**Background**

General machine shops, repair shops and training workshops drill steel and cast iron on drill presses and in lathe tailstocks whose spindles have a Morse taper 1 socket. They need a 14 mm twist drill with a Morse taper shank that goes straight into the socket. It is sold beside other sizes and replaces worn drills one for one.

**Goals**

- Drill 14 mm holes up to 75 mm deep in mild steel when new. The operator draws the drill back to clear chips.
- Run at 25 m/min and 0.2 mm a turn with poured emulsion or cutting oil. Allow for 15 N m of torque and 3,000 N of thrust together.
- Survive the full torque if the taper slips in its socket.
- Resharpen on an ordinary drill grinder. After 50 mm has been ground away, the cutting diameter may be at most 0.06 mm below new.
- Run true to the shank within 0.1 mm at the cutting end.
- Resist rust in a workshop drawer when stored oiled.

**Constraints**

- Cutting diameter 14 h8; overall length 189 mm ±1, as DIN 345 lists for this size.
- Shank to DIN 228 form B and ISO 296, Morse taper 1 with tang: 12.065 mm at the gauge line, taper 0.04988 mm on the diameter per mm, 62 mm from gauge line to tang end, and 3.5 mm of cone ahead of the gauge line. Tang 5.2 h13 thick, at most 8.7 mm across and 13.5 mm long with its run-out.
- Released by a drift through the spindle's cross slot.
- 5,000 a year, in batches.
- A mid-priced tool: cost matters, but not ahead of tool life.
- The maker is a cutting-tool works with grinding, heat treatment, milling, presses, turning, sawing, welding, brazing and surface treatment. Suppliers offer bar, carbide blanks, forgings, sintered parts and hard coatings.

# The design

## What the hole and the socket ask for

At 25 m/min a 14 mm drill turns at 25,000 / (π × 14) = 570 rpm, so 15 N m is about 900 W. Torque and thrust run from the socket to the lips, and every section between must carry both. There are two load cases:

1. Normal cutting: 15 N m and 3,000 N together.
2. Slipped taper: the tang alone carries 15 N m.

The socket fixes the last 65.5 mm of the 189. The front 123.5 mm is mine to divide between flutes and a neck.

## Costly steel only where it cuts

| Option | Result |
|---|---|
| Solid carbide | Chips easily in a worn drill press and needs special wheels to resharpen. Rejected. |
| One piece of high-speed steel | Sound, but uses about 90 g more of it per drill: 163 mm² of bar × 68 mm × 0.00816 g/mm³. That is 450 kg a year spent on a shank that never cuts. Rejected. |
| High-speed steel body brazed into a steel shank | An 8 mm spigot would see 16 × 15,000 / (π × 8³) = 149 MPa. Hardening the body afterwards melts the braze; brazing afterwards softens the body. Rejected. |
| High-speed steel body butt welded to a steel shank | The whole section carries the load, and hardening follows welding. Chosen. |

The weld sits in a plain neck, 13.2 mm across and 12 mm long, 118 mm behind the chisel edge. That is 8 mm behind the flutes and 5.5 mm ahead of the taper. It bears 16 × 15,000 / (π × 13.2³) = 33 MPa in shear and 3,000 / 137 mm² = 22 MPa in compression.

## Getting chips out of 75 mm

Two flutes give two lips that a user can regrind equally by turning the drill half round. Three would leave less room for chips and need a three-sided point that ordinary grinders handle badly.

The flutes end 110 mm behind the chisel edge, against the 108 mm that DIN 345 lists. They keep full depth to 92 mm, then rise along an 18 mm run-out. The lip corners lie about 4 mm back, so a 75 mm hole leaves 13 mm of full-depth flute above the work.

A lead of 77 mm gives a helix of atan(π × 14 / 77) = 30 degrees, which lifts chips and sets the rake at the lip corner. A slower helix suits brass better than steel.

Each flute has two arcs that meet at the web. At the point their radii are about 9.9 mm on the cutting side and 3.5 mm on the heel side. The cutting side is hooked forward because the flute turns about 18 degrees over the height of the point; the hook makes the lip come out straight.

## Web: stiffness against thrust

The web is 2.1 mm thick at the point and grows by 0.014 mm per mm. A thicker one lengthens the chisel edge, which pushes metal aside instead of cutting it. A thinner one weakens the fluted section, the most highly stressed part of the body. I estimate 280 MPa in shear there at 15 N m. Hardened M2 should stand well over 1,000 MPa, but a torque test must confirm it.

## Guiding without rubbing

Only a margin about 1.1 mm wide on each land touches the hole. Behind it the land drops 0.35 mm, deepening to 0.85 mm at the heel. The diameter falls by 0.0008 mm per mm toward the shank, so the back of the drill doesn't bind. After 50 mm of regrinding this costs 0.04 mm.

## A point that users can regrind

The point angle is 118 degrees, for steel and cast iron. Each flank is part of a cone, which an ordinary drill grinder produces by swinging the drill. Tilting and skewing that cone gives 11 degrees of relief at the lip corner. A split point would cut thrust, but users would have to restore its notches at each sharpening, so I leave it plain.

## Holding and letting go

The taper's half angle is 1.43 degrees, well below steel's friction angle of 6 to 8 degrees, so the drill stays in. While the cone is still sliding home, 3,000 N carries about 3,000 × 0.12 × 5.4 mm / (0.025 + 0.12) = 13 N m. That is short of 15, so the tang must be a real driver.

The tang is 5.1 mm thick and 8.6 mm across, each 0.1 mm inside its limit. As a rectangle it sees 15,000 / (0.237 × 8.6 × 5.1²) = 283 MPa; its rounded sides bring that to about 300. C45 toughened to 30 HRC yields in shear at roughly 430 MPa. A 5 mm root radius avoids a sharp corner. The end is crowned by 8 degrees for the drift.

The lips stand 57 degrees round from the tang's flats; no function depends on that angle.

## Materials and processes

| Piece | Material | Process | What it asks of the shape |
|---|---|---|---|
| Body | High-speed steel M2, 63 to 65 HRC | Turn, weld, mill flutes and clearance, harden, polish, grind | Flute run-out; lands cleared below the finished diameter, so that the wheel meets only the margins up to 98 mm, where the clearance starts to run out; a neck for the wheel to run out |
| Shank | Steel C45, 30 to 45 HRC | Saw, weld, turn, mill tang, toughen, grind | Round section at the weld; centre hole; tang thinner than the taper's small end |

M2 keeps its edge when coolant fails for a moment, which carbon steel doesn't. C45 is tough, and softer than a hardened socket, so it takes the burrs.

Flash butt welding wants nearly equal round ends, so the blanks are 14.4 and 14 mm across. At 5,000 a year, forging the tang would need dies for a shape that two milled flats give.

Steam tempering covers both pieces with a thin blue oxide that holds oil. At about 2.5 microns it doesn't change the fit. Nothing is bought but bar.

## Order of assembly

1. Skim the 123.25 mm body blank and saw the 74 mm shank blank.
2. Preheat, butt weld, anneal and straighten. The weld takes 6 mm.
3. Turn off the flash. Turn neck, taper and a point cone; drill the centre hole; mill the tang.
4. Mill flutes and clearance. Harden, temper, straighten and polish the flutes.
5. Grind neck, margins and taper between the point cone and the centre hole, so they share one axis. Grind the flanks last, as they remove the front centre.
6. Steam temper, inspect and oil.

## Check against the brief

| Target | Verdict |
|---|---|
| 14 h8 | Met as drawn: 13.996 mm at the lip corners, within 13.973 to 14.000. That leaves 0.004 mm above for grinding scatter and oxide, so the wheel must be set nearer the middle |
| 189 mm ±1 | Met: 189 mm |
| 75 mm hole | Met on flute length: full depth for about 88 mm behind the lip corners. Chip clearing to be tested |
| 15 N m with 3,000 N | Weld met by calculation: √(22² + 3 × 33²) = 61 MPa, against about 300 for C45 even unhardened. Soundness of the weld, and the fluted section, to be tested |
| Slipped taper | Shear in the tang met by calculation: about 300 MPa against 430. Pressure on the edges of the socket's slot, and the fluted section, to be tested |
| At most 0.06 mm lost after 50 mm | Met: 0.04 mm |
| Ordinary grinder | Met for the conical flanks |
| True within 0.1 mm | To be tested |
| Morse taper 1 | Cone and tang section met as drawn. The tang's 13.5 mm length sits on its limit, with no room for milling error, so it must be drawn shorter before release |
| Rust | To be tested |
| 25 m/min and 0.2 mm a turn | To be tested |
| Release by a drift | Crowned end provided; to be tested |
| 5,000 a year | Not shown: milling the flutes is the slowest step, and its 1,400 hours must be checked against free machine time or cut with a form cutter |
| Mid price | Not costed; flute milling and the M2 bar have to be priced first. Tool life, which ranks above cost, needs a drilling trial |

The weak spots are my own trade-offs:

- The plain chisel edge takes a large share of the thrust. After 50 mm of regrinding the web is 2.8 mm thick, and the user should thin it. Not every ordinary drill grinder can, so the thrust of a reground, unthinned drill must be measured against the 3,000 N.
- Ball-milling the flutes takes an estimated 17 minutes a drill, or 1,400 hours a year. A form cutter on a flute miller would be far quicker.
- The taper has no relief groove at the neck, so the wheel must grind that shoulder as part of one profile. Any corner that the wheel leaves there must stay within the 3.5 mm outside the socket.

design.py (build123d, millimetres) builds the pieces and their assembly, and ends with product, the parts list, where each made piece names the folder of its shop programs. Its other words: bodies: what moves as one, the first standing still; joins: how the copies of a body hold; order: each copy with the way it comes from, and how far; show: about six seconds of the product at work; stands: false if it is held, hung or bolted down; mounted: what a wall, door or bench holds; spins: how it spins; part_of: the larger machine; yearly: how many are made in a year; spec: the ratings, loads, sizes and flows of such a product.

FILE: design.py
"""Twist drill 14 x 189, DIN 345 type N: a high-speed steel body, butt welded to a Morse taper shank."""
from math import cos, radians, sin, sqrt, tan

from build123d import *


# Both pieces lie along X, measured from the chisel edge.
DIAMETER = 14
LENGTH = 189
BODY_LENGTH = 111.5
BACK_TAPER = 0.0008  # on the diameter, a mm
NECK_D = 13.2
STEP_CHAMFER = 0.4
WELD_AT = 118
LIP_ROLL = 57  # of the lips against the tang's flats
STEAM_BLUE = "#66707f steel"  # the oxide of the steam temper
R = DIAMETER / 2

# Flutes and lands. Angles run round the axis from the lip's direction toward its land.
FLUTES = 2
LEAD = 77  # right-handed, a helix of 30 degrees
FLUTE_LENGTH = 110
FLUTE_RUN_OUT = 18
WEB = 2.1  # at the point
WEB_TAPER = 0.014  # a mm
EDGE_ANGLE = -28  # the hook that makes the lip straight
HEEL_ANGLE = 58
MARGIN_ANGLE, CLEARANCE_ANGLE = -22, -9  # the rounded step behind a margin 1 to 1.2 wide
MARGIN_HEIGHT = 0.35
HEEL_DEPTH = 0.85
CLEARANCE_RUN_OUT = 12
PAST_HEEL = 1.5  # the width of the clearance's cut, in widths of the cleared land
OVERCUT = 0.3  # how far a cutter's profile reaches past the metal
SECTIONS = 45

# Point: each flank lies on a cone whose axis is tilted, and skewed for 11 degrees of relief at the lip's corner.
POINT_ANGLE = 118
CONE_ANGLE = 30  # half angle
CONE_SKEW = 2
CONE_REACH = 9  # from the apex to the chisel edge, along the cone's axis
CONE_TILT = POINT_ANGLE / 2 - CONE_ANGLE

# Morse taper 1 with tang, DIN 228 form B; the tang lies inside its limits of 8.7 across and 5.2 h13.
GAUGE_D = 12.065
TAPER = 0.04988
GAUGE_AT = LENGTH - 62
NECK_END = GAUGE_AT - 3.5  # the taper goes on outside the socket, so that it can seat deeper in a worn one
TAPER_END = 178
TAPER_STEP = 0.15
TANG_START = 180
TANG_D = 8.6
TANG_THICKNESS = 5.1
TANG_LENGTH = 13.5
TANG_SLOPE = 30
TANG_ROOT = 5
END_SLOPE = 8  # the crown that the drift bears on
END_CHAMFER = 0.4
CENTRE_D, CENTRE_MOUTH, CENTRE_DEPTH, CENTRE_ANGLE = 1.6, 3.35, 3.5, 60  # centre hole DIN 332 form A


def polar(r, angle):
    return Vector(r * cos(radians(angle)), r * sin(radians(angle)))


def body_outline():
    """(x, radius) from the point to the weld."""
    shoulder = BODY_LENGTH - STEP_CHAMFER
    return [(-1, R), (shoulder, R - BACK_TAPER * shoulder / 2), (BODY_LENGTH, NECK_D / 2), (WELD_AT, NECK_D / 2)]


def station(x):
    """The plane of the section at x, turned with the flutes."""
    return Plane.YZ.offset(x).location * Rot(Z=360 * x / LEAD)


def run_out(x, length):
    """The share of its depth by which a cutter has risen at x."""
    return (max(x - FLUTE_LENGTH + length, 0) / length) ** 2


def flute_profile(x):
    """The flute's two walls at x: from the leading edge to the web, and on to the heel."""
    core = (WEB + WEB_TAPER * x) / 2
    rise = Vector(0, -(R - core) * run_out(x, FLUTE_RUN_OUT))
    edge = polar(R + OVERCUT, EDGE_ANGLE) + rise
    floor = Vector(0, -core) + rise
    heel = polar(R - HEEL_DEPTH + OVERCUT, HEEL_ANGLE - 360 / FLUTES) + rise
    return [Edge.make_tangent_arc(floor, (1, 0), edge).reversed(), Edge.make_tangent_arc(floor, (-1, 0), heel)]


def clearance_profile(x):
    """The land at x: the root of the margin, and the arc that falls away from it past the heel."""
    depth = 1 - run_out(x, CLEARANCE_RUN_OUT)
    land = Edge.make_three_point_arc(*(polar(R - depth * (MARGIN_HEIGHT + share * (HEEL_DEPTH - MARGIN_HEIGHT)),
                                             CLEARANCE_ANGLE + share * (HEEL_ANGLE - CLEARANCE_ANGLE)) for share in (0, 1, PAST_HEEL)))
    top = polar(R + OVERCUT + (1 - depth) * MARGIN_HEIGHT, MARGIN_ANGLE)
    return [Edge.make_tangent_arc(land @ 0, -(land % 0), top).reversed(), land]


def helical_cut(profile):
    """What a cutter of that profile takes away as it follows the lead."""
    sections = []
    for i in range(SECTIONS):
        x = -1 + (FLUTE_LENGTH + 1.5) * i / (SECTIONS - 1)
        first, second = profile(x)
        start, end = first @ 0, second @ 1
        out = (start + end).normalized() * R
        back = Wire.make_polygon([end, end + out, start + out, start], close=False)
        sections.append(station(x) * Wire([first, second, *back.edges()]))
    return Solid.make_loft(sections)


def cone_apex():
    """The apex of the first flank's cone, before that is tilted."""
    radius = CONE_REACH * tan(radians(CONE_ANGLE))
    return Vector(-CONE_REACH, -sqrt(radius**2 - CONE_SKEW**2), -CONE_SKEW)


def make_body():
    flute, clearance = helical_cut(flute_profile), helical_cut(clearance_profile)
    cone = Solid.make_cone(0, LENGTH * tan(radians(CONE_ANGLE)), LENGTH, Plane(cone_apex(), x_dir=(0, -1, 0), z_dir=(1, 0, 0)))
    with BuildPart() as body:
        with BuildSketch(Plane.XZ):
            Polygon((-1, 0), (WELD_AT, 0), *reversed(body_outline()), align=None)
        revolve(axis=Axis.X)
        for feature, mode in (flute, Mode.SUBTRACT), (clearance, Mode.SUBTRACT), (Rot(Z=CONE_TILT) * cone, Mode.INTERSECT):
            for i in range(FLUTES):
                add(Rot(X=360 * i / FLUTES) * feature, mode=mode)
    return body.part


def taper_radius(x):
    return (GAUGE_D - TAPER * (x - GAUGE_AT)) / 2


def shank_outline():
    """(x, radius) from the weld to the centre hole's mouth."""
    rim = LENGTH - (TANG_D / 2 - END_CHAMFER - CENTRE_MOUTH / 2) * tan(radians(END_SLOPE))
    return [(WELD_AT, NECK_D / 2), (NECK_END - STEP_CHAMFER, NECK_D / 2), (NECK_END, taper_radius(NECK_END)),
            (TAPER_END, taper_radius(TAPER_END)), (TAPER_END + TAPER_STEP, taper_radius(TAPER_END) - TAPER_STEP),
            (TANG_START, TANG_D / 2), (rim - END_CHAMFER, TANG_D / 2), (rim, TANG_D / 2 - END_CHAMFER), (LENGTH, CENTRE_MOUTH / 2)]


def tang_slope_at(height):
    """The x at which the slope down to a flat of the tang has that height."""
    start = LENGTH - TANG_LENGTH
    return start + (taper_radius(start) - height) / tan(radians(TANG_SLOPE))


def make_shank():
    flat = TANG_THICKNESS / 2
    with BuildPart() as shank:
        with BuildSketch():
            Polygon((WELD_AT, 0), (LENGTH, 0), *reversed(shank_outline()), align=None)
        revolve(axis=Axis.X)
        with BuildSketch(Plane.XZ) as flats:
            Polygon((tang_slope_at(R), R), (tang_slope_at(flat), flat), (LENGTH + 1, flat), (LENGTH + 1, R), align=None)
            fillet(flats.vertices().sort_by(Axis.X)[1], TANG_ROOT)
            mirror(about=Plane.XZ)
        extrude(amount=R, both=True, mode=Mode.SUBTRACT)
        with Locations(Plane.YZ.offset(LENGTH)):
            CounterSinkHole(CENTRE_D / 2, CENTRE_MOUTH / 2, CENTRE_DEPTH, CENTRE_ANGLE)
    return shank.part


if __name__ == "__main__":
    assembly = Compound(children=[
        Location((0, 0, R), (LIP_ROLL, 0, 0)) * make_body(),  # Body-1
        Location((0, 0, R)) * make_shank(),  # Shank-1
    ])

product = {
    "name": "Morse taper shank twist drill 14 mm, MT1",
    "yearly": 5000,
    "part_of": "drill press",
    "pieces": {
        "Body": {"folder": "body", "material": "high-speed steel M2", "finish": STEAM_BLUE},
        "Shank": {"folder": "shank", "material": "steel C45", "finish": STEAM_BLUE},
    },
    "bodies": {"drill": ["Shank-1", "Body-1"]},
    # A flash butt weld over the neck's whole section, turned and ground flush
    "joins": [["Body-1", "Shank-1", "weld"]],
    # It doesn't spin freely: the machine's spindle turns it clockwise, seen from the tang, at about 570 rpm and feeds it
    "spins": {"axis": [-1, 0, 0], "at": [GAUGE_AT, 0, R]},
    "order": [{"put": ["Shank-1"]}, {"put": ["Body-1"], "from": [-1, 0, 0], "travel": 20}],
    "show": [{"move": {"spin": 1440}, "seconds": 6, "steady": True}],
    "stands": False,
    "mounted": ["Shank-1"],  # wedged in the spindle's socket by its taper
    "spec": {
        "size": [LENGTH, DIAMETER, DIAMETER],
        "grams": 117,
        "loads": [{"on": "Body-1", "newtons": 3000, "way": [1, 0, 0], "at": [0, 0, R]}],
        "mates": [["Shank-1", "MT1 shank", [GAUGE_AT, 0, R], [1, 0, 0]]],
    },
}
